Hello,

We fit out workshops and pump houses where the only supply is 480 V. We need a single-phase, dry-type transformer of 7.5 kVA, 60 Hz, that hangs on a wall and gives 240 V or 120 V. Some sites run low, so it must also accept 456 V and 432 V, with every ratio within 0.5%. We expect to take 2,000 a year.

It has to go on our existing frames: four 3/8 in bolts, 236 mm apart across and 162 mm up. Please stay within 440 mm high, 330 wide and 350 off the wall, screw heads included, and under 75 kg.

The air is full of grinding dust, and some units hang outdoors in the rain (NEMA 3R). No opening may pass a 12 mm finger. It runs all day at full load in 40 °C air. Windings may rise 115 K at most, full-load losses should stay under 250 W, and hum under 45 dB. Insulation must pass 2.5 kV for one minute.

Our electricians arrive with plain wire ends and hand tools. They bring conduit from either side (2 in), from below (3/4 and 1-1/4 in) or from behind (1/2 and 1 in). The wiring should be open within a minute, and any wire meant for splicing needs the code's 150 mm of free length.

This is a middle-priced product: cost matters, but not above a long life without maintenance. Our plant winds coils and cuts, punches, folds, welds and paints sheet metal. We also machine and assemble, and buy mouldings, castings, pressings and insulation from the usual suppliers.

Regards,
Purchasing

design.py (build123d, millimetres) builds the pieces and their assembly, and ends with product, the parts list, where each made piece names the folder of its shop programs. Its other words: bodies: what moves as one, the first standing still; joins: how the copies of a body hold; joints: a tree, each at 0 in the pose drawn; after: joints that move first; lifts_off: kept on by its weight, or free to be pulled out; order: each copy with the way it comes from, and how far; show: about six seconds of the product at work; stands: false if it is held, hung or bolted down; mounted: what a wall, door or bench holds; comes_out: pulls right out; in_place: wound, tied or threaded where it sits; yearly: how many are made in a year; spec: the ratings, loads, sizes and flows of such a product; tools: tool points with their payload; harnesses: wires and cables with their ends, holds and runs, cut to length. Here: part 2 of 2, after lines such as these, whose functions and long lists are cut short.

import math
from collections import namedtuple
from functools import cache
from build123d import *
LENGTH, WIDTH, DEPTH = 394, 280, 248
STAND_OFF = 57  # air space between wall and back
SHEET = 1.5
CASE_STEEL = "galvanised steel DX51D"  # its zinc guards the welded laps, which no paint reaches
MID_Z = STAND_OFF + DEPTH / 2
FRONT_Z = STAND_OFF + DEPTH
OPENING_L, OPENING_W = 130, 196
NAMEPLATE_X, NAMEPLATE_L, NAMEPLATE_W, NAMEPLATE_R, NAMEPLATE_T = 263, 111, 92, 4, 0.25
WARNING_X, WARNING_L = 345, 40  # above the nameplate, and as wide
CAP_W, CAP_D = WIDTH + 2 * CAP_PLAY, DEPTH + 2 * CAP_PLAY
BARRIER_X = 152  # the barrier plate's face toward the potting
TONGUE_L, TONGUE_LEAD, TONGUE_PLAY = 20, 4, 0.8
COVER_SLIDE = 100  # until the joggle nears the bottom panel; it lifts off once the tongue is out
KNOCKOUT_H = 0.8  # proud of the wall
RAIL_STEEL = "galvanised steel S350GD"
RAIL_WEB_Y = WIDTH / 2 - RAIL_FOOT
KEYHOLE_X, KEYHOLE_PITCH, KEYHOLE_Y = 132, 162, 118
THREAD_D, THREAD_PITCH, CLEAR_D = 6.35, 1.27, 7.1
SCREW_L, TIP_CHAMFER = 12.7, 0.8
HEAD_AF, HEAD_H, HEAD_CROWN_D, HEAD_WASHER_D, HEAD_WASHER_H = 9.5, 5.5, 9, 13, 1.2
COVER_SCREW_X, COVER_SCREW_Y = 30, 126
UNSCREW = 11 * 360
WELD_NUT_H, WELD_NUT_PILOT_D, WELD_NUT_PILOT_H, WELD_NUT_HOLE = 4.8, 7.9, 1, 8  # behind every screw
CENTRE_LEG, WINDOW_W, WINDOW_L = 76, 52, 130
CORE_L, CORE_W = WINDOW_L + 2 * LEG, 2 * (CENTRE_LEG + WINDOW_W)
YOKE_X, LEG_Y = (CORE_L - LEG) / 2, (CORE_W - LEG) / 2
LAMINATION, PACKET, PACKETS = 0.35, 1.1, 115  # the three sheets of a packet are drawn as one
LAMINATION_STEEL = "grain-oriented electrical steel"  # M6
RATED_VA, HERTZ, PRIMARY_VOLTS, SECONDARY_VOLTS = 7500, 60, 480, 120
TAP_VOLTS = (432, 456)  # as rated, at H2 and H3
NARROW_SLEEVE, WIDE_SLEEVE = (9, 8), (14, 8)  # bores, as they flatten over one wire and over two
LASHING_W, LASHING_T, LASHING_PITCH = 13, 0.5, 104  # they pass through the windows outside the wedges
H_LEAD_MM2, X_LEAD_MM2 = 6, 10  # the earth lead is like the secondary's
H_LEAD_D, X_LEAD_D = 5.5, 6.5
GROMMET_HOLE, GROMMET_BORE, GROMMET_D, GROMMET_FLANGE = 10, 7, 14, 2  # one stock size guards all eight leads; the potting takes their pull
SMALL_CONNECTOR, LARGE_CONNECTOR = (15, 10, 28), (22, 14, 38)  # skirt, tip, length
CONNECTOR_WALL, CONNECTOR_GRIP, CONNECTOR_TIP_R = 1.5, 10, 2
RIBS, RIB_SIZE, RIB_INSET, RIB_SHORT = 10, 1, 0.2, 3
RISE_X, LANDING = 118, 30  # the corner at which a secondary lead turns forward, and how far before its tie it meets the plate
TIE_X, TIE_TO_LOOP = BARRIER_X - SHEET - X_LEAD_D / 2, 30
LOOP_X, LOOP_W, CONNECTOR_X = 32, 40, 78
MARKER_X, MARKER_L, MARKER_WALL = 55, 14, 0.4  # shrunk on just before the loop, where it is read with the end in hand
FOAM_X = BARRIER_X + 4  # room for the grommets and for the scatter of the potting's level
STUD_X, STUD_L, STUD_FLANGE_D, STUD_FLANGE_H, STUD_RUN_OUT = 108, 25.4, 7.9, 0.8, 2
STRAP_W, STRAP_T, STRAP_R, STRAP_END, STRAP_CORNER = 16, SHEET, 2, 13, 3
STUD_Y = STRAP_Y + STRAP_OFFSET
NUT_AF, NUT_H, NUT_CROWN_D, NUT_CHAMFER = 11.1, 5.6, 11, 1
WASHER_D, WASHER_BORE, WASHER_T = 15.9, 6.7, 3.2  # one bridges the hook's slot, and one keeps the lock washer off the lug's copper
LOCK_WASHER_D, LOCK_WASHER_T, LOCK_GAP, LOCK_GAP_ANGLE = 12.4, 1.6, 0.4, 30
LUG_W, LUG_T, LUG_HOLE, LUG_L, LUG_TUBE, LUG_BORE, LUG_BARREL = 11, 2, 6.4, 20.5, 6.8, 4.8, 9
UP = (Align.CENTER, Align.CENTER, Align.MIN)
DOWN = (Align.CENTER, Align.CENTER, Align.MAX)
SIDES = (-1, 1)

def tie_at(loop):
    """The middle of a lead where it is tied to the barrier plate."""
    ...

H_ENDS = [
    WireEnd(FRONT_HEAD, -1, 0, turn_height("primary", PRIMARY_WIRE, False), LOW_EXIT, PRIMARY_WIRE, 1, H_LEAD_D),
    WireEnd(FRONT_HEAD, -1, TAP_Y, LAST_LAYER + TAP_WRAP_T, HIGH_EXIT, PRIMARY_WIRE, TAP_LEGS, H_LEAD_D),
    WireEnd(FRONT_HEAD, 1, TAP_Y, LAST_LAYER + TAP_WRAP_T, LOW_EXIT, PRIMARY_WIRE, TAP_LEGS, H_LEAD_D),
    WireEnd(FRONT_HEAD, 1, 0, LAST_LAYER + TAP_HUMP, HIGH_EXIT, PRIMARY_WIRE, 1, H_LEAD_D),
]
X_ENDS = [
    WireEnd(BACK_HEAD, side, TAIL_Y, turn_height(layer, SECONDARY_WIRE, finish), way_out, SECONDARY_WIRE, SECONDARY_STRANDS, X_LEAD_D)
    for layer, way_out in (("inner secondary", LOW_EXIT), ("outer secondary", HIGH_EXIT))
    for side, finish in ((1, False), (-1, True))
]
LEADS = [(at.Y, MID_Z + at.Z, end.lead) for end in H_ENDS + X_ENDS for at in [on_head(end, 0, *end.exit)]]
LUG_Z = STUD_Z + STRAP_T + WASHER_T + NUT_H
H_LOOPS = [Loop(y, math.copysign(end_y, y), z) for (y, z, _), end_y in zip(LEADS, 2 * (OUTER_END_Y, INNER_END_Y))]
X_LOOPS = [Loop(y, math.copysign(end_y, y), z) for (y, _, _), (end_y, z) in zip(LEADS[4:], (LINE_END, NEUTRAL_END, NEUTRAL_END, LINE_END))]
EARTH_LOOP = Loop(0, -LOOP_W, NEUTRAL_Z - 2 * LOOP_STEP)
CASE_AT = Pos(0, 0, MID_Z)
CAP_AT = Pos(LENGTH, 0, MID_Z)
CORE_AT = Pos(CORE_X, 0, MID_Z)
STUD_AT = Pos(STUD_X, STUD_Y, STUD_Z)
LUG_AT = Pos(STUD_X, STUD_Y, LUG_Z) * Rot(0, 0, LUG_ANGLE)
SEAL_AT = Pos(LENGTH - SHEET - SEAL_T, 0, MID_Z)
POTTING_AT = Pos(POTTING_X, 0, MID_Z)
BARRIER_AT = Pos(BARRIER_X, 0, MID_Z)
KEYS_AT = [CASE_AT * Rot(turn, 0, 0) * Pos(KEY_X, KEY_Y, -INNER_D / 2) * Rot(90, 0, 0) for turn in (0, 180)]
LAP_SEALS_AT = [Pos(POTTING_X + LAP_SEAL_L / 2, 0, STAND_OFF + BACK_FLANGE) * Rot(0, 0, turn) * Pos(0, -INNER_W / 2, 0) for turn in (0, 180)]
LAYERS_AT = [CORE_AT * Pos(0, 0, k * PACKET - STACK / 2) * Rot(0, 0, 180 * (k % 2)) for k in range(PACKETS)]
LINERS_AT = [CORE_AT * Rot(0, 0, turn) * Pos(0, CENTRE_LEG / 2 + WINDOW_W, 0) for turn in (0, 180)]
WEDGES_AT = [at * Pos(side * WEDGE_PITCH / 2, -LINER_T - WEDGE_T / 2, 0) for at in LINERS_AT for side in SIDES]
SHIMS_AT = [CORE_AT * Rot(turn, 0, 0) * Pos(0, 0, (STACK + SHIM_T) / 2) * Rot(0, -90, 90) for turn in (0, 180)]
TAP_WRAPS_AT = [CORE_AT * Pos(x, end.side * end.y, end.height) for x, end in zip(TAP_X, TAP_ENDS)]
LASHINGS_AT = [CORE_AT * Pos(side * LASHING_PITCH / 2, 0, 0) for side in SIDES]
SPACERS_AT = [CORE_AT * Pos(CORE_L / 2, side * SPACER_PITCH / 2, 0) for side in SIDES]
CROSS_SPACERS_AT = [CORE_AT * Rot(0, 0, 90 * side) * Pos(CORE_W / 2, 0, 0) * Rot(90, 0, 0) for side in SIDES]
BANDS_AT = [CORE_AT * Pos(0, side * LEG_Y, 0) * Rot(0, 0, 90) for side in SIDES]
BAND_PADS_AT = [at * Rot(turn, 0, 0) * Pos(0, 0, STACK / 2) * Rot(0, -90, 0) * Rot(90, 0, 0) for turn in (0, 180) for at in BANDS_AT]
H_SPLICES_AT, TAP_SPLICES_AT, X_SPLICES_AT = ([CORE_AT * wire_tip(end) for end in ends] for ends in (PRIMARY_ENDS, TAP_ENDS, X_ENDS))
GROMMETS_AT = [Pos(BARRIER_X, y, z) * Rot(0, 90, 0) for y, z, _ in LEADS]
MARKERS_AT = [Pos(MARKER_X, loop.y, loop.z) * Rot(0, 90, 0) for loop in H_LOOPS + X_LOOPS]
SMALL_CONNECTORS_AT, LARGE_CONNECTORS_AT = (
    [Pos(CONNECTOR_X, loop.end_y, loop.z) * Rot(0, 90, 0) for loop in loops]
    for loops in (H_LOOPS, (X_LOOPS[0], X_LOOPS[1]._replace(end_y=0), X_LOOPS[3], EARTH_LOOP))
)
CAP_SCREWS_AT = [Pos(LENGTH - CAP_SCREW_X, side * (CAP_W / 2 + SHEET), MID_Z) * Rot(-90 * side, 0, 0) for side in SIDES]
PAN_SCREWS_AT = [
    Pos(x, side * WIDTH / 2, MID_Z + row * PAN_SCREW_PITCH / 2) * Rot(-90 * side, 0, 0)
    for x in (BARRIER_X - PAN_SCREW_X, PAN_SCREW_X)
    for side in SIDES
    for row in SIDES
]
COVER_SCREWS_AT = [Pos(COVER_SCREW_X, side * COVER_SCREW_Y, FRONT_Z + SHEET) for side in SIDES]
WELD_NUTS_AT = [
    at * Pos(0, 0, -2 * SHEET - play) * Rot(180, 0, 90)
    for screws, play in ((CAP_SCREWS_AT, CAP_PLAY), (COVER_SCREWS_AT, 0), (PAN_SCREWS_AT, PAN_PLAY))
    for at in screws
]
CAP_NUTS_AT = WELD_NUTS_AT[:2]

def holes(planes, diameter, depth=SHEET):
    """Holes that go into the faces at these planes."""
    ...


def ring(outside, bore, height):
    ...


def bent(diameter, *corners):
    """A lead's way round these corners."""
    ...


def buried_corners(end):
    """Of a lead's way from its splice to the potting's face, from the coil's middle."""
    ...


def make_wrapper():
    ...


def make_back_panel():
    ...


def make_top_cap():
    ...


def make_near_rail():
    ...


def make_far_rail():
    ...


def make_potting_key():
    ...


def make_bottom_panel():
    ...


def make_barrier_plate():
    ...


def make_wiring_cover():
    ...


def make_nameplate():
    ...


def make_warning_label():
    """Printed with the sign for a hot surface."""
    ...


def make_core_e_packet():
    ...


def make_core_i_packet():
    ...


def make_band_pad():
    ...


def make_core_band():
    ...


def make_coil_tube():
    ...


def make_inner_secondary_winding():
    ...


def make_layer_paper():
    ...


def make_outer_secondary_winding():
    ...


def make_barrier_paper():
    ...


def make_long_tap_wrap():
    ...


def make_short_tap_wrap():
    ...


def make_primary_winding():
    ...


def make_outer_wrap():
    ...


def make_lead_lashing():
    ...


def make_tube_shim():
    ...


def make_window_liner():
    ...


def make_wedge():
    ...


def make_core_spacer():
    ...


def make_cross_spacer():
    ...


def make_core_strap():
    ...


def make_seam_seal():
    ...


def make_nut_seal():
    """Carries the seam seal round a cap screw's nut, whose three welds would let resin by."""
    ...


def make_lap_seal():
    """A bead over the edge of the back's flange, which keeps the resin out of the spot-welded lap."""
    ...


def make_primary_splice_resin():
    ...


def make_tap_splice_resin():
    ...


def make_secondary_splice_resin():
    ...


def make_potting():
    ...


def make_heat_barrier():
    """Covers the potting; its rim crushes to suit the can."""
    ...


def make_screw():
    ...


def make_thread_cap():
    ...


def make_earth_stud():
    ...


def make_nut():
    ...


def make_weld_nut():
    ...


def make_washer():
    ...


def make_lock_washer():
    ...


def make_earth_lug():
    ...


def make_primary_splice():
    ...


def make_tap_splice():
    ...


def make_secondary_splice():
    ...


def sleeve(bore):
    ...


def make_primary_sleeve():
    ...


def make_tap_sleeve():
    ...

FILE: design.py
def make_secondary_sleeve():
    return sleeve(WIDE_SLEEVE)


def grommet():
    with BuildPart() as part:
        with Locations((0, 0, GROMMET_FLANGE / 2), (0, 0, -SHEET - GROMMET_FLANGE / 2)):
            Cylinder(GROMMET_D / 2, GROMMET_FLANGE)
        fillet(part.edges().filter_by(GeomType.CIRCLE), 0.4 * GROMMET_FLANGE)
        Cylinder(GROMMET_HOLE / 2, SHEET, align=DOWN)
        holes([Plane.XY.offset(GROMMET_FLANGE)], GROMMET_BORE, SHEET + 2 * GROMMET_FLANGE)
        fillet(part.edges(Select.LAST).filter_by(GeomType.CIRCLE), 0.2 * GROMMET_FLANGE)
    return part.part


def make_primary_grommet():
    return grommet()


def make_secondary_grommet():
    return grommet()


def make_primary_tag():
    return ring(H_LEAD_D + 2 * MARKER_WALL, H_LEAD_D, MARKER_L)


def make_secondary_tag():
    return ring(X_LEAD_D + 2 * MARKER_WALL, X_LEAD_D, MARKER_L)


def wire_connector(skirt, tip, length):
    """Twist-on connector; the lead's insulation ends at z = 0, where the spring inside begins."""
    with BuildPart() as part:
        Cone(skirt / 2 - RIB_SIZE, tip / 2, length - CONNECTOR_GRIP, align=UP)
        fillet(part.edges().group_by(Axis.Z)[-1], CONNECTOR_TIP_R)
        Cylinder(skirt / 2, CONNECTOR_GRIP, align=DOWN)
        with BuildPart(mode=Mode.PRIVATE) as rib:
            with BuildSketch(Plane.XZ):
                top = length - CONNECTOR_GRIP - RIB_SHORT
                Polygon((tip / 4, 0), (skirt / 2 - RIB_INSET, 0), (tip / 2 + RIB_SIZE, top), (tip / 4, top), align=None)
            extrude(amount=RIB_SIZE / 2, both=True)
        with PolarLocations(0, RIBS):
            add(rib.part)
        holes([Plane((0, 0, -CONNECTOR_GRIP), z_dir=(0, 0, -1))], skirt - 2 * CONNECTOR_WALL, CONNECTOR_GRIP)
    return part.part


def make_small_wire_connector():
    return wire_connector(*SMALL_CONNECTOR)


def make_large_wire_connector():
    return wire_connector(*LARGE_CONNECTOR)


if __name__ == "__main__":
    screw, nut, weld_nut = make_screw(), make_nut(), make_weld_nut()
    e_packet, i_packet = make_core_e_packet(), make_core_i_packet()
    small_connector, large_connector = make_small_wire_connector(), make_large_wire_connector()
    assembly = Compound(children=[
        CASE_AT * make_wrapper(),  # Wrapper-1
        Pos(0, 0, STAND_OFF) * make_back_panel(),  # Back panel-1
        CAP_AT * make_top_cap(),  # Top cap-1
        Pos(0, -RAIL_WEB_Y, 0) * make_near_rail(),  # Near rail-1
        Pos(0, RAIL_WEB_Y, 0) * make_far_rail(),  # Far rail-1
        *[at * make_potting_key() for at in KEYS_AT],  # Potting key
        CASE_AT * make_bottom_panel(),  # Bottom panel-1
        BARRIER_AT * make_barrier_plate(),  # Barrier plate-1
        Pos(0, 0, FRONT_Z) * make_wiring_cover(),  # Wiring cover-1
        Pos(NAMEPLATE_X, 0, FRONT_Z) * make_nameplate(),  # Nameplate-1
        Pos(WARNING_X, 0, FRONT_Z) * make_warning_label(),  # Warning label-1
        *[at * screw for at in CAP_SCREWS_AT + PAN_SCREWS_AT + COVER_SCREWS_AT],  # Screw
        *[at * weld_nut for at in WELD_NUTS_AT],  # Weld nut
        *[at * Pos(0, 0, WELD_NUT_H) * make_thread_cap() for at in CAP_NUTS_AT],  # Thread cap
        *[at * e_packet for at in LAYERS_AT],  # Core E packet
        *[at * Pos(-YOKE_X, 0, 0) * i_packet for at in LAYERS_AT],  # Core I packet
        *[at * make_band_pad() for at in BAND_PADS_AT],  # Band pad
        *[at * make_core_band() for at in BANDS_AT],  # Core band
        CORE_AT * make_coil_tube(),  # Coil tube-1
        CORE_AT * make_inner_secondary_winding(),  # Inner secondary winding-1
        CORE_AT * make_layer_paper(),  # Layer paper-1
        CORE_AT * make_outer_secondary_winding(),  # Outer secondary winding-1
        CORE_AT * make_barrier_paper(),  # Barrier paper-1
        CORE_AT * make_primary_winding(),  # Primary winding-1
        TAP_WRAPS_AT[0] * make_long_tap_wrap(),  # Long tap wrap-1
        TAP_WRAPS_AT[1] * make_short_tap_wrap(),  # Short tap wrap-1
        CORE_AT * make_outer_wrap(),  # Outer wrap-1
        *[at * make_lead_lashing() for at in LASHINGS_AT],  # Lead lashing
        *[at * make_tube_shim() for at in SHIMS_AT],  # Tube shim
        *[at * make_window_liner() for at in LINERS_AT],  # Window liner
        *[at * make_wedge() for at in WEDGES_AT],  # Wedge
        *[at * make_core_spacer() for at in SPACERS_AT],  # Core spacer
        *[at * make_cross_spacer() for at in CROSS_SPACERS_AT],  # Cross spacer
        *[at * make_primary_splice() for at in H_SPLICES_AT],  # Primary splice
        *[at * make_tap_splice() for at in TAP_SPLICES_AT],  # Tap splice
        *[at * make_secondary_splice() for at in X_SPLICES_AT],  # Secondary splice
        *[at * make_primary_splice_resin() for at in H_SPLICES_AT],  # Primary splice resin
        *[at * make_tap_splice_resin() for at in TAP_SPLICES_AT],  # Tap splice resin
        *[at * make_secondary_splice_resin() for at in X_SPLICES_AT],  # Secondary splice resin
        *[at * make_primary_sleeve() for at in H_SPLICES_AT],  # Primary sleeve
        *[at * make_tap_sleeve() for at in TAP_SPLICES_AT],  # Tap sleeve
        *[at * make_secondary_sleeve() for at in X_SPLICES_AT],  # Secondary sleeve
        SEAL_AT * make_seam_seal(),  # Seam seal-1
        *[at * make_nut_seal() for at in CAP_NUTS_AT],  # Nut seal
        *[at * make_lap_seal() for at in LAP_SEALS_AT],  # Lap seal
        POTTING_AT * make_potting(),  # Potting-1
        Pos(FOAM_X, 0, MID_Z) * make_heat_barrier(),  # Heat barrier-1
        *[at * make_primary_grommet() for at in GROMMETS_AT[:4]],  # Primary grommet
        *[at * make_secondary_grommet() for at in GROMMETS_AT[4:]],  # Secondary grommet
        *[at * make_primary_tag() for at in MARKERS_AT[:4]],  # Primary tag
        *[at * make_secondary_tag() for at in MARKERS_AT[4:]],  # Secondary tag
        *[at * small_connector for at in SMALL_CONNECTORS_AT],  # Small wire connector
        *[at * large_connector for at in LARGE_CONNECTORS_AT],  # Large wire connector
        STUD_AT * make_earth_stud(),  # Earth stud-1
        STUD_AT * make_core_strap(),  # Core strap-1
        STUD_AT * Pos(0, 0, STRAP_T) * make_washer(),  # Washer-1
        STUD_AT * Pos(0, 0, STRAP_T + WASHER_T) * nut,  # Nut-1
        LUG_AT * make_earth_lug(),  # Earth lug-1
        Pos(STUD_X, STUD_Y, LUG_Z + LUG_T) * make_washer(),  # Washer-2
        Pos(STUD_X, STUD_Y, LUG_Z + LUG_T + WASHER_T) * make_lock_washer(),  # Lock washer-1
        Pos(STUD_X, STUD_Y, LUG_Z + LUG_T + WASHER_T + LOCK_WASHER_T) * nut,  # Nut-2
    ])


def copies(piece, last, first=1):
    return [f"{piece}-{k}" for k in range(first, last + 1)]


def thread(male, start, end):
    return {"male": male, "d": THREAD_D, "pitch": THREAD_PITCH, "from": list(start), "to": list(end)}


def dressed(start, finish, diameter, *corners):
    """A run between two ends or holds, bent by hand round these corners."""
    return {"via": [start, round(bent(diameter, *corners).length), *map(list, corners[1:-1]), finish], "dressed": True}


def bury(harness, mark):
    """Welds a lead to its winding, and lays it under both lashings to the potting's face. Gives the last hold."""
    k = MARKS.index(mark)
    end = (H_ENDS + X_ENDS)[k]
    start, turn, *step, face = [CORE_AT.position + corner for corner in buried_corners(end)]
    lower_at, upper_at = [Vector(at.position.X, turn.Y, turn.Z) for at in LASHINGS_AT]
    weld, upper, lower, potting = [f"{mark} {place}" for place in ("coil", "upper lashing", "lower lashing", "potting")]
    harness["ends"][weld] = {"on": WINDINGS[k], "drawn": at_wire_ends("splice")[k], "by": "weld", "at": list(start), "out": list((turn - start).normalized())}
    for hold, piece, at in ((upper, "Lead lashing-2", upper_at), (lower, "Lead lashing-1", lower_at), (potting, "Potting-1", face)):
        harness["holds"][hold] = {"by": piece, "at": list(at), "along": list(OPEN_END), "after": piece}
    harness["runs"] += [
        dressed(weld, upper, end.lead, start, turn, upper_at),
        {"via": [upper, LASHING_PITCH, lower], "dressed": True},
        dressed(lower, potting, end.lead, lower_at, *step, face),
    ]
    return potting, face


def fold_in(harness, mark, start, corners, diameter, loop, connector):
    """Leads the free end round its drip loop. The connector is twisted on last, when the bare end has passed foam, grommet and marker."""
    tip = (CONNECTOR_X, loop.end_y, loop.z)
    harness["ends"][mark] = {"on": connector, "drawn": connector, "by": "spring", "at": list(tip), "out": list(OPEN_END), "after": connector, "fitted_in_place": True}
    harness["runs"].append(dressed(start, mark, diameter, *corners, (LOOP_X, loop.y, loop.z), (LOOP_X, loop.end_y, loop.z), tip))


def tie_and_fold_in(harness, mark, start, corners, loop, connector):
    """Ties a lead to the barrier plate, once plate and earth lug are fast, and turns it off the plate into its loop."""
    tie, at = f"{mark} tie", tie_at(loop)
    harness["holds"][tie] = {"tie": "Barrier plate-1", "at": list(at), "along": list(FRONT), "after": "Nut-2"}  # ETFE, 150 C
    harness["runs"].append(dressed(start, tie, X_LEAD_D, *corners, at))
    fold_in(harness, mark, tie, [at, (TIE_X, loop.y, loop.z)], X_LEAD_D, loop, connector)


def new_harness(name, after):
    return {"name": name, "after": after, "ends": {}, "holds": {}, "runs": [], "wires": []}


def lead_wire(mm2, colour):
    return f"{mm2} mm2 glass-braided silicone 600 V 180 C {colour}"


def primary_leads():
    """H1 carries the most on the lowest tap, and each of the others the current of its own."""
    harness = new_harness("Primary leads", "Primary splice-2")
    for mark, loop, connector, volts in zip(MARKS, H_LOOPS, copies("Small wire connector", 4), (min(TAP_VOLTS), *TAP_VOLTS, PRIMARY_VOLTS)):
        potting, face = bury(harness, mark)
        fold_in(harness, mark, potting, [face], H_LEAD_D, loop, connector)
        harness["wires"].append([mark, f"{mark} coil.1", f"{mark}.1", lead_wire(H_LEAD_MM2, "black"), round(RATED_VA / volts, 1)])
    return harness


def secondary_leads():
    """X2 and X3 meet in one connector, which puts the two windings in series."""
    harness = new_harness("Secondary leads", "Secondary splice-4")
    for mark, net, loop, k in zip(MARKS[4:], ("X1", "X2-X3", "X2-X3", "X4"), X_LOOPS, (1, 2, 2, 3)):
        potting, face = bury(harness, mark)
        corners = [face, (RISE_X, face.Y, face.Z), tie_at(loop) + Vector(BACK) * LANDING]
        tie_and_fold_in(harness, mark, potting, corners, loop, f"Large wire connector-{k}")
        harness["wires"].append([net, f"{mark} coil.1", f"{mark}.1", lead_wire(X_LEAD_MM2, "black"), RATED_VA / (2 * SECONDARY_VOLTS)])
    return harness


def earth_lead():
    """Carries only a fault's current."""
    harness = new_harness("Earth lead", "Earth lug-1")
    palm, barrel = [(LUG_AT * Pos(x, 0, LUG_TUBE / 2)).position for x in (0, LUG_L)]
    harness["ends"]["stud"] = {"on": "Earth stud-1", "drawn": "Earth lug-1", "by": "ring M6", "at": list(barrel), "out": list((barrel - palm).normalized()), "row": list(FRONT)}
    tie_and_fold_in(harness, "PE", "stud", [barrel, (TIE_X, EARTH_LOOP.y, barrel.Z)], EARTH_LOOP, "Large wire connector-4")
    harness["wires"].append(["PE", "stud.1", "PE.1", lead_wire(X_LEAD_MM2, "green")])
    return harness


def at_wire_ends(piece):
    """Its copies at H1 to H4 and X1 to X4."""
    return [f"Primary {piece}-1", *copies(f"Tap {piece}", 2), f"Primary {piece}-2", *copies(f"Secondary {piece}", 4)]


def onto_wire_ends(piece):
    """Each from the side to which its wire points."""
    return [put([name for name, (y, _, _) in zip(at_wire_ends(piece), LEADS) if side * y > 0], (0, side, 0), 70) for side in SIDES]


def put(names, way, travel):
    return {"put": [names] if isinstance(names, str) else names, "from": list(way), "travel": travel}


def onto_stud(name):
    """In at the open end, and down over the earth stud."""
    return {"put": [name], "path": [[0, 0, STUD_L + 0.5], [-LENGTH, 0, 0]]}


def side_nuts(first, a_side):
    """From inside, onto the near wall and the far one."""
    return [put(copies("Weld nut", k + a_side - 1, k), (0, side, 0), 20) for k, side in ((first, 1), (first + a_side, -1))]


def side_screws(first):
    return [put(copies("Screw", k + 1, k), (0, side, 0), 20) for k, side in ((first, -1), (first + 2, 1))]


PAINTED = {"material": CASE_STEEL, "finish": "#bfbb98 paint"}
CORE_STEEL = {"material": LAMINATION_STEEL, "finish": "#55595e steel"}
WINDING = {"material": "aluminium winding", "finish": "#a5522a enamel"}
GLASS_POLYESTER = {"material": "GPO-3 laminate", "finish": "#a8322a plastic"}  # a class 180 grade
GLASS_TAPE = {"material": "insulation winding", "finish": "#efeadb fabric"}
ARAMID = "#e9dfc0 paper"
SEALANT = {"material": "silicone", "finish": "#4a4636 rubber"}
SPLICE_RESIN = {"material": "cast epoxy", "finish": "#7a3f1e plastic"}  # a class 180 paste
H_STRANDS = {"bought": "stripped end of glass-braided silicone lead wire 6 mm2, 600 V, 180 C", "material": "copper", "finish": "copper", "grams": 0.9}
GROMMET = {"bought": "silicone grommet for a 10 mm hole, 10 x 7, 1.5 mm panel", "material": "silicone", "finish": "black rubber", "grams": 0.68, "flexible": True}
SLEEVING = {"material": "glass fabric", "finish": "#f0ece0 fabric"}
ZINC = {"material": "steel", "finish": "zinc steel"}
OPEN_END, CAP_END, FRONT, BACK = (-1, 0, 0), (1, 0, 0), (0, 0, 1), (0, 0, -1)
RAILS = ["Near rail-1", "Far rail-1"]
COIL = ["Coil tube-1", "Inner secondary winding-1", "Layer paper-1", "Outer secondary winding-1", "Barrier paper-1", "Primary winding-1", "Outer wrap-1"]
MARKS = ["H1", "H2", "H3", "H4", "X1", "X2", "X3", "X4"]
WINDINGS = 4 * ["Primary winding-1"] + 2 * ["Inner secondary winding-1"] + 2 * ["Outer secondary winding-1"]
TAP_WRAPS = ["Long tap wrap-1", "Short tap wrap-1"]
GROMMETS = copies("Primary grommet", 4) + copies("Secondary grommet", 4)
LEAD_END_YOKE = [f"Core {'E' if k % 2 else 'I'} packet-{k + 1}" for k in range(PACKETS)]
MIDDLE_PACKET = f"Core E packet-{PACKETS // 4 * 2 + 1}"  # its back lies toward the cap
POTTED_HARDWARE = ["Core strap-1", *copies("Potting key", 2), *copies("Core band", 2), *copies("Lead lashing", 2), *at_wire_ends("sleeve")]
SCREWS_OUT = {"near screw": UNSCREW, "far screw": UNSCREW}

product = {
    "name": "Potted dry-type transformer, 7.5 kVA, single phase, 480 V to 120/240 V",
    "yearly": 2000,
    "pieces": {
        "Wrapper": {"folder": "wrapper", **PAINTED},
        "Back panel": {"folder": "back_panel", **PAINTED},
        "Top cap": {"folder": "top_cap", **PAINTED},
        "Near rail": {"folder": "near_rail", **PAINTED, "material": RAIL_STEEL},
        "Far rail": {"folder": "far_rail", **PAINTED, "material": RAIL_STEEL},
        "Potting key": {"folder": "potting_key", **PAINTED},
        "Bottom panel": {"folder": "bottom_panel", **PAINTED},
        "Barrier plate": {"folder": "barrier_plate", **PAINTED},
        "Wiring cover": {"folder": "wiring_cover", **PAINTED},
        "Nameplate": {"folder": "nameplate", "material": "polyester film", "finish": "#f5e29c plastic"},
        "Warning label": {"folder": "warning_label", "material": "polyester film", "finish": "#f08a1e plastic"},
        "Core E packet": {"folder": "core_e_packet", **CORE_STEEL},
        "Core I packet": {"folder": "core_i_packet", **CORE_STEEL},
        "Band pad": {"folder": "band_pad", **GLASS_POLYESTER},
        "Core band": {"folder": "core_band", "material": "insulation winding", "finish": "#d8c98f plastic"},
        "Coil tube": {"folder": "coil_tube", "material": "insulation winding", "finish": "#b9a85a plastic"},
        "Inner secondary winding": {"folder": "inner_secondary_winding", **WINDING},
        "Layer paper": {"folder": "layer_paper", "material": "insulation winding", "finish": ARAMID},
        "Outer secondary winding": {"folder": "outer_secondary_winding", **WINDING},
        "Barrier paper": {"folder": "barrier_paper", "material": "insulation winding", "finish": ARAMID},
        "Primary winding": {"folder": "primary_winding", **WINDING},
        "Long tap wrap": {"folder": "long_tap_wrap", "material": "insulation winding", "finish": ARAMID},
        "Short tap wrap": {"folder": "short_tap_wrap", "material": "insulation winding", "finish": ARAMID},
        "Outer wrap": {"folder": "outer_wrap", **GLASS_TAPE},
        "Lead lashing": {"folder": "lead_lashing", **GLASS_TAPE},
        "Primary splice resin": {"folder": "primary_splice_resin", **SPLICE_RESIN},
        "Tap splice resin": {"folder": "tap_splice_resin", **SPLICE_RESIN},
        "Secondary splice resin": {"folder": "secondary_splice_resin", **SPLICE_RESIN},
        "Tube shim": {"folder": "tube_shim", **GLASS_POLYESTER},
        "Window liner": {"folder": "window_liner", "material": "aramid paper", "finish": ARAMID},
        "Wedge": {"folder": "wedge", **GLASS_POLYESTER},
        "Core spacer": {"folder": "core_spacer", **GLASS_POLYESTER},
        "Cross spacer": {"folder": "cross_spacer", **GLASS_POLYESTER},
        "Core strap": {"folder": "core_strap", "material": "stainless steel 304", "finish": "stainless steel"},
        "Seam seal": {"folder": "seam_seal", **SEALANT},
        "Nut seal": {"folder": "nut_seal", **SEALANT},
        "Lap seal": {"folder": "lap_seal", **SEALANT},
        "Potting": {"folder": "potting", "material": "cast epoxy", "finish": "#6b5a3e plastic"},  # class 180, filled with 75% sand to 0.9 W/m K or more
        "Heat barrier": {"folder": "heat_barrier", "material": "foam", "finish": "#d9b76a foam"},  # polyisocyanurate, good to 150 C
        "Screw": {"bought": "slotted hex washer head screw 1/4-20 x 1/2, serrated, zinc plated", **ZINC, "grams": 6, "threads": [thread(True, (0, 0, 0), (0, 0, -SCREW_L))]},
        "Thread cap": {"bought": "silicone masking cap for a 1/4 thread", "material": "silicone", "finish": "#b5442e rubber", "grams": 0.3},
        "Earth stud": {
            "bought": "weld stud 1/4-20 x 1, flanged, copper plated", "material": "mild steel S235", "finish": "copper plated steel", "grams": 5,
            "threads": [thread(True, (0, 0, STUD_RUN_OUT), (0, 0, STUD_L))],
        },
        "Weld nut": {
            "bought": "hex weld nut 1/4-20, piloted, three projections, plain", "material": "mild steel S235", "finish": PAINTED["finish"], "grams": 3,
            "threads": [thread(False, (0, 0, -WELD_NUT_PILOT_H), (0, 0, WELD_NUT_H))],
        },
        "Nut": {"bought": "hex nut 1/4-20, zinc plated", **ZINC, "grams": 3.3, "threads": [thread(False, (0, 0, 0), (0, 0, NUT_H))]},
        "Washer": {"bought": "plain washer 1/4, 5/8 across and 1/8 thick, zinc plated", **ZINC, "grams": 4},
        "Lock washer": {"bought": "spring lock washer 1/4, zinc plated", **ZINC, "grams": 1},
        "Earth lug": {"bought": "bare ring terminal 10 mm2, M6", "material": "copper, tinned", "finish": "tin", "grams": 3.6},
        "Primary splice": H_STRANDS,
        "Tap splice": H_STRANDS,
        "Secondary splice": {"bought": "stripped end of glass-braided silicone lead wire 10 mm2, 600 V, 180 C", "material": "copper", "finish": "copper", "grams": 1.5},
        "Primary sleeve": {"bought": "uncoated braided glass sleeving 9 x 26", **SLEEVING, "grams": 0.5},
        "Tap sleeve": {"bought": "uncoated braided glass sleeving 12 x 26", **SLEEVING, "grams": 0.7},
        "Secondary sleeve": {"bought": "uncoated braided glass sleeving 12 x 26", **SLEEVING, "grams": 0.7},
        "Primary grommet": GROMMET,
        "Secondary grommet": GROMMET,
        "Primary tag": {"bought": "heat-shrink wire marker sleeve 5.5 x 14", "material": "PVDF", "finish": "white plastic", "grams": 0.2},
        "Secondary tag": {"bought": "heat-shrink wire marker sleeve 6.5 x 14", "material": "PVDF", "finish": "white plastic", "grams": 0.2},
        "Small wire connector": {"bought": "twist-on wire connector 600 V, 1 to 2 x 6 mm2, 105 C", "material": "PA6", "finish": "#c8281e plastic", "grams": 3},
        "Large wire connector": {"bought": "twist-on wire connector 600 V, 1 to 3 x 10 mm2, 105 C", "material": "PA6", "finish": "#2358a8 plastic", "grams": 9},
    },
    "bodies": {"case": [], "cover": ["Wiring cover-1"], "near screw": ["Screw-11"], "far screw": ["Screw-12"]},

    "joins": [
        # Spot welds in the can, where the electrodes close the cap's play; the nuts are projection welded, and the stud by capacitor discharge on a bared spot
        *[[name, "Back panel-1", "weld"] for name in (*RAILS, "Earth stud-1", "Potting key-1", "Wrapper-1", "Top cap-1")],
        *[[name, "Wrapper-1", "weld"] for name in ("Top cap-1", "Potting key-2", *copies("Weld nut", 4))],
        *[[name, "Barrier plate-1", "weld"] for name in copies("Weld nut", 8, 5)],
        *[[name, "Bottom panel-1", "weld"] for name in copies("Weld nut", 12, 9)],
        ["Nameplate-1", "Wrapper-1", "glue"],
        ["Warning label-1", "Wrapper-1", "glue"],
        *[[name, tip, "press"] for name, tip in zip(copies("Thread cap", 2), copies("Screw", 2))],  # stretched over the thread, and drawn so
        # The potting's resin soaks in and bonds these; until then tape, wedges and bands hold them, and only the spacers are glued
        *[[outer, inner, "glue"] for inner, outer in zip(COIL, COIL[1:])],
        *[[f"Core E packet-{k + 1}", f"Core E packet-{k}", "glue"] for k in range(1, PACKETS)],
        *[[f"Core I packet-{k}", f"Core E packet-{k}", "glue"] for k in range(1, PACKETS + 1)],
        *[[name, MIDDLE_PACKET, "glue"] for piece in ("Window liner", "Core spacer", "Cross spacer") for name in copies(piece, 2)],
        *[[name, f"Core band-{k % 2 + 1}", "glue"] for k, name in enumerate(copies("Band pad", 4))],
        *[[name, f"Core E packet-{k}", "glue"] for name, k in zip(copies("Tube shim", 2), (PACKETS, 1))],
        *[[name, "Primary winding-1", "glue"] for name in TAP_WRAPS],
        *[[name, "Outer wrap-1", "glue"] for name in copies("Lead lashing", 2)],
        *[[name, "Outer wrap-1", "glue"] for name in copies("Wedge", 4)],
        *[[name, f"Window liner-{k // 2 + 1}", "glue"] for k, name in enumerate(copies("Wedge", 4))],
        *[["Core strap-1", name, "weld"] for name in LEAD_END_YOKE],  # TIG, along the strap's inner edge, 31 from the band
        *[[strands, wire, "weld"] for strands, wire in zip(at_wire_ends("splice"), WINDINGS)],  # ultrasonic: nothing melts
        *[[resin, name, "glue"] for names in (WINDINGS, at_wire_ends("splice"), at_wire_ends("sleeve")) for resin, name in zip(at_wire_ends("splice resin"), names)],
        # The sealant adheres to the sheets of its seam, and the potting to the can and to what it is poured round
        *[["Seam seal-1", sheet, "glue"] for sheet in ("Top cap-1", "Wrapper-1", "Back panel-1")],
        *[[name, "Wrapper-1", "glue"] for name in copies("Nut seal", 2)],
        *[[name, sheet, "glue"] for name in copies("Lap seal", 2) for sheet in ("Wrapper-1", "Back panel-1")],
        *[["Potting-1", name, "glue"] for name in ("Wrapper-1", "Back panel-1", "Top cap-1", "Outer wrap-1", "Core E packet-1", f"Core E packet-{PACKETS}")],
        *[["Potting-1", name, "glue"] for name in POTTED_HARDWARE],
        ["Heat barrier-1", "Potting-1", "glue"],
        *[[name, "Barrier plate-1", "snap"] for name in GROMMETS],
    ],
    "joints": [
        *[
            {"name": name, "type": "screw", "on": "case", "moves": name, "at": [COVER_SCREW_X, side * COVER_SCREW_Y, FRONT_Z], "axis": [0, 0, 1],
             "pitch": THREAD_PITCH, "range": [0, UNSCREW], "comes_out": True}
            for name, side in zip(SCREWS_OUT, SIDES)
        ],
        {"name": "cover", "type": "slide", "on": "case", "moves": "cover", "at": [OPENING_L, 0, FRONT_Z], "axis": [-1, 0, 0],
         "range": [0, COVER_SLIDE], "after": SCREWS_OUT, "lifts_off": True},
    ],
    # Supply: 60 Hz, on 6 mm2, to H1 and one of H4 (480 V, 15.6 A), H3 (456 V, 16.4 A) and H2 (432 V, 17.4 A); unused taps are live
    # and stay capped. There is no fuse inside: the supply's breaker is the protection.
    # Load: on 10 mm2, 240 V, 31.25 A between X1 and X4; X2 and X3 are joined and are the neutral for 120 V. Or 120 V, 62.5 A, with
    # X1 joined to X3 and X2 to X4 in the two larger connectors packed with the unit; each lead still carries 31.25 A.
    # Earth: the green lead of 10 mm2, from the stud that bonds can and core. The toothed screws bond cover, bottom panel and barrier plate.
    # The field wiring is left out: each lead ends at its connector. No lead is fast to the cover or the bottom panel.
    "harnesses": [primary_leads(), secondary_leads(), earth_lead()],
    "order": [
        {"put": ["Back panel-1"]},
        put(["Earth stud-1", "Potting key-1"], FRONT, 30),
        put(RAILS, BACK, 30),
        {"group": "wrapper", "steps": [{"put": ["Wrapper-1"]}, *side_nuts(1, 1), put(["Potting key-2", *copies("Weld nut", 4, 3)], BACK, DEPTH)]},
        put("@wrapper", FRONT, 60),
        put("Top cap-1", CAP_END, 40),  # the can is painted after these last welds, and each pan once its nuts are on
        put("Screw-1", (0, -1, 0), 20),
        put("Screw-2", (0, 1, 0), 20),
        put("Thread cap-1", (0, 1, 0), 15),
        put("Thread cap-2", (0, -1, 0), 15),
        {"put": ["Seam seal-1"], "in_place": "poured"},  # all the seals are laid with a gun
        {"put": copies("Nut seal", 2) + copies("Lap seal", 2), "in_place": "poured"},
        {"group": "core and coil", "steps": [
            {"put": COIL[:1]},
            *[{"put": [name], "in_place": "wound"} for name in COIL[1:-2]],
            {"put": TAP_WRAPS, "in_place": "wound"},  # at turns 130 and 137, before the primary is finished over them
            *[{"put": [name], "in_place": "wound"} for name in COIL[-2:]],
            *onto_wire_ends("splice"),  # with no core yet, and the ends splayed at their knees, horn and anvil reach both faces of each wire
            {"put": at_wire_ends("splice resin"), "in_place": "poured"},  # brushed on
            *onto_wire_ends("sleeve"),  # along their leads, before these are bent
            {"put": copies("Lead lashing", 2), "in_place": "wound"},
            *[put(name, (0, -side, 0), WINDOW_W + 10) for name, side in zip(copies("Window liner", 2), SIDES)],  # taped on the coil's flanks
            *[
                put(f"Core {shape} packet-{k + 1}", (way * (-1) ** k, 0, 0), 220)
                for k in range(PACKETS)
                for shape, way in (("E", 1), ("I", -1))
            ],
            # From here until the strap's seam is cold, the fixture holds the stack square, with its butts closed, and pressed to height
            put(copies("Band pad", 4), CAP_END, CORE_L + 10),
            {"put": copies("Core band", 2), "in_place": "wound"},
            put(copies("Tube shim", 2), OPEN_END, CORE_L),
            put(copies("Wedge", 4), FRONT, 190),
            put("Core strap-1", OPEN_END, 20),  # welded last, once ratio and exciting current are proved
            put(copies("Core spacer", 2), CAP_END, 20),
            *[put(name, (0, side, 0), 20) for name, side in zip(copies("Cross spacer", 2), SIDES)],
        ]},
        put("@core and coil", OPEN_END, LENGTH),
        *[onto_stud(name) for name in ("Washer-1", "Nut-1")],
        {"put": ["Potting-1"], "in_place": "poured"},
        put("Heat barrier-1", OPEN_END, 190),
        {"group": "barrier", "steps": [{"put": ["Barrier plate-1"]}, *side_nuts(5, 2), put(GROMMETS, CAP_END, 10)]},
        put("@barrier", OPEN_END, 170),  # like the foam, over the leads while they stand straight; its ties are threaded, and still open
        *side_screws(3),
        *[onto_stud(name) for name in ("Earth lug-1", "Washer-2", "Lock washer-1", "Nut-2")],
        put(copies("Primary tag", 4) + copies("Secondary tag", 4), OPEN_END, 130),
        put(copies("Small wire connector", 4) + copies("Large wire connector", 4), OPEN_END, BARRIER_X),  # twisted on outside, and folded in with their leads
        {"group": "bottom", "steps": [{"put": ["Bottom panel-1"]}, *side_nuts(9, 2)]},
        put("@bottom", OPEN_END, 40),
        *side_screws(7),
        {"put": ["Wiring cover-1"], "path": [[-TONGUE_L, 0, 0], [0, 0, 20]]},
        put(copies("Screw", 12, 11), FRONT, 20),
        put(["Nameplate-1", "Warning label-1"], FRONT, 10),
    ],
    "show": [
        {"move": SCREWS_OUT, "seconds": 1.2},
        {"move": {"cover": COVER_SLIDE}, "seconds": 1.5},
        {"move": {"cover": COVER_SLIDE}, "seconds": 1},
        {"move": {"cover": 0}, "seconds": 1.3},
        {"move": {name: 0 for name in SCREWS_OUT}, "seconds": 1},
    ],
    "stands": False,
    "mounted": RAILS,
    "spec": {
        "size": [LENGTH + KNOCKOUT_H, CAP_W + 2 * (SHEET + HEAD_H), FRONT_Z + SHEET + HEAD_H],
        "grams": 67000,
        "volts": PRIMARY_VOLTS, "amps": round(RATED_VA / PRIMARY_VOLTS, 1), "hz": HERTZ, "cooling": "AN",
        "watts": RATED_VA,  # volt-amperes passed on, not watts used
        "ka": 1,  # what a short across the 240 V output draws, not a breaking capacity
        "bil_kv": 10, "watts_lost": 210,
        "ip": 24,  # NEMA 3R, as it hangs on a wall
        "mates": [
            *[[name, f"holes {KEYHOLE_PITCH}"] for name in RAILS],
            ["Wrapper-1", "conduit knockout 2"], ["Bottom panel-1", "conduit knockout 3/4 and 1-1/4"], ["Back panel-1", "conduit knockout 1/2 and 1"],
            ["Earth stud-1", "1/4-20"], ["Earth lug-1", "lug M6"],
        ],
        "loads": [{"on": "Potting-1", "newtons": 660, "way": [-1, 0, 0]}],  # the whole unit's weight on a wall, all put on the potting
        "swap": {"pull": [-1, 0, 0], "grip": "Wiring cover-1", "release": "near screw", "live": False, "tools": True},  # both screws release it
    },
}
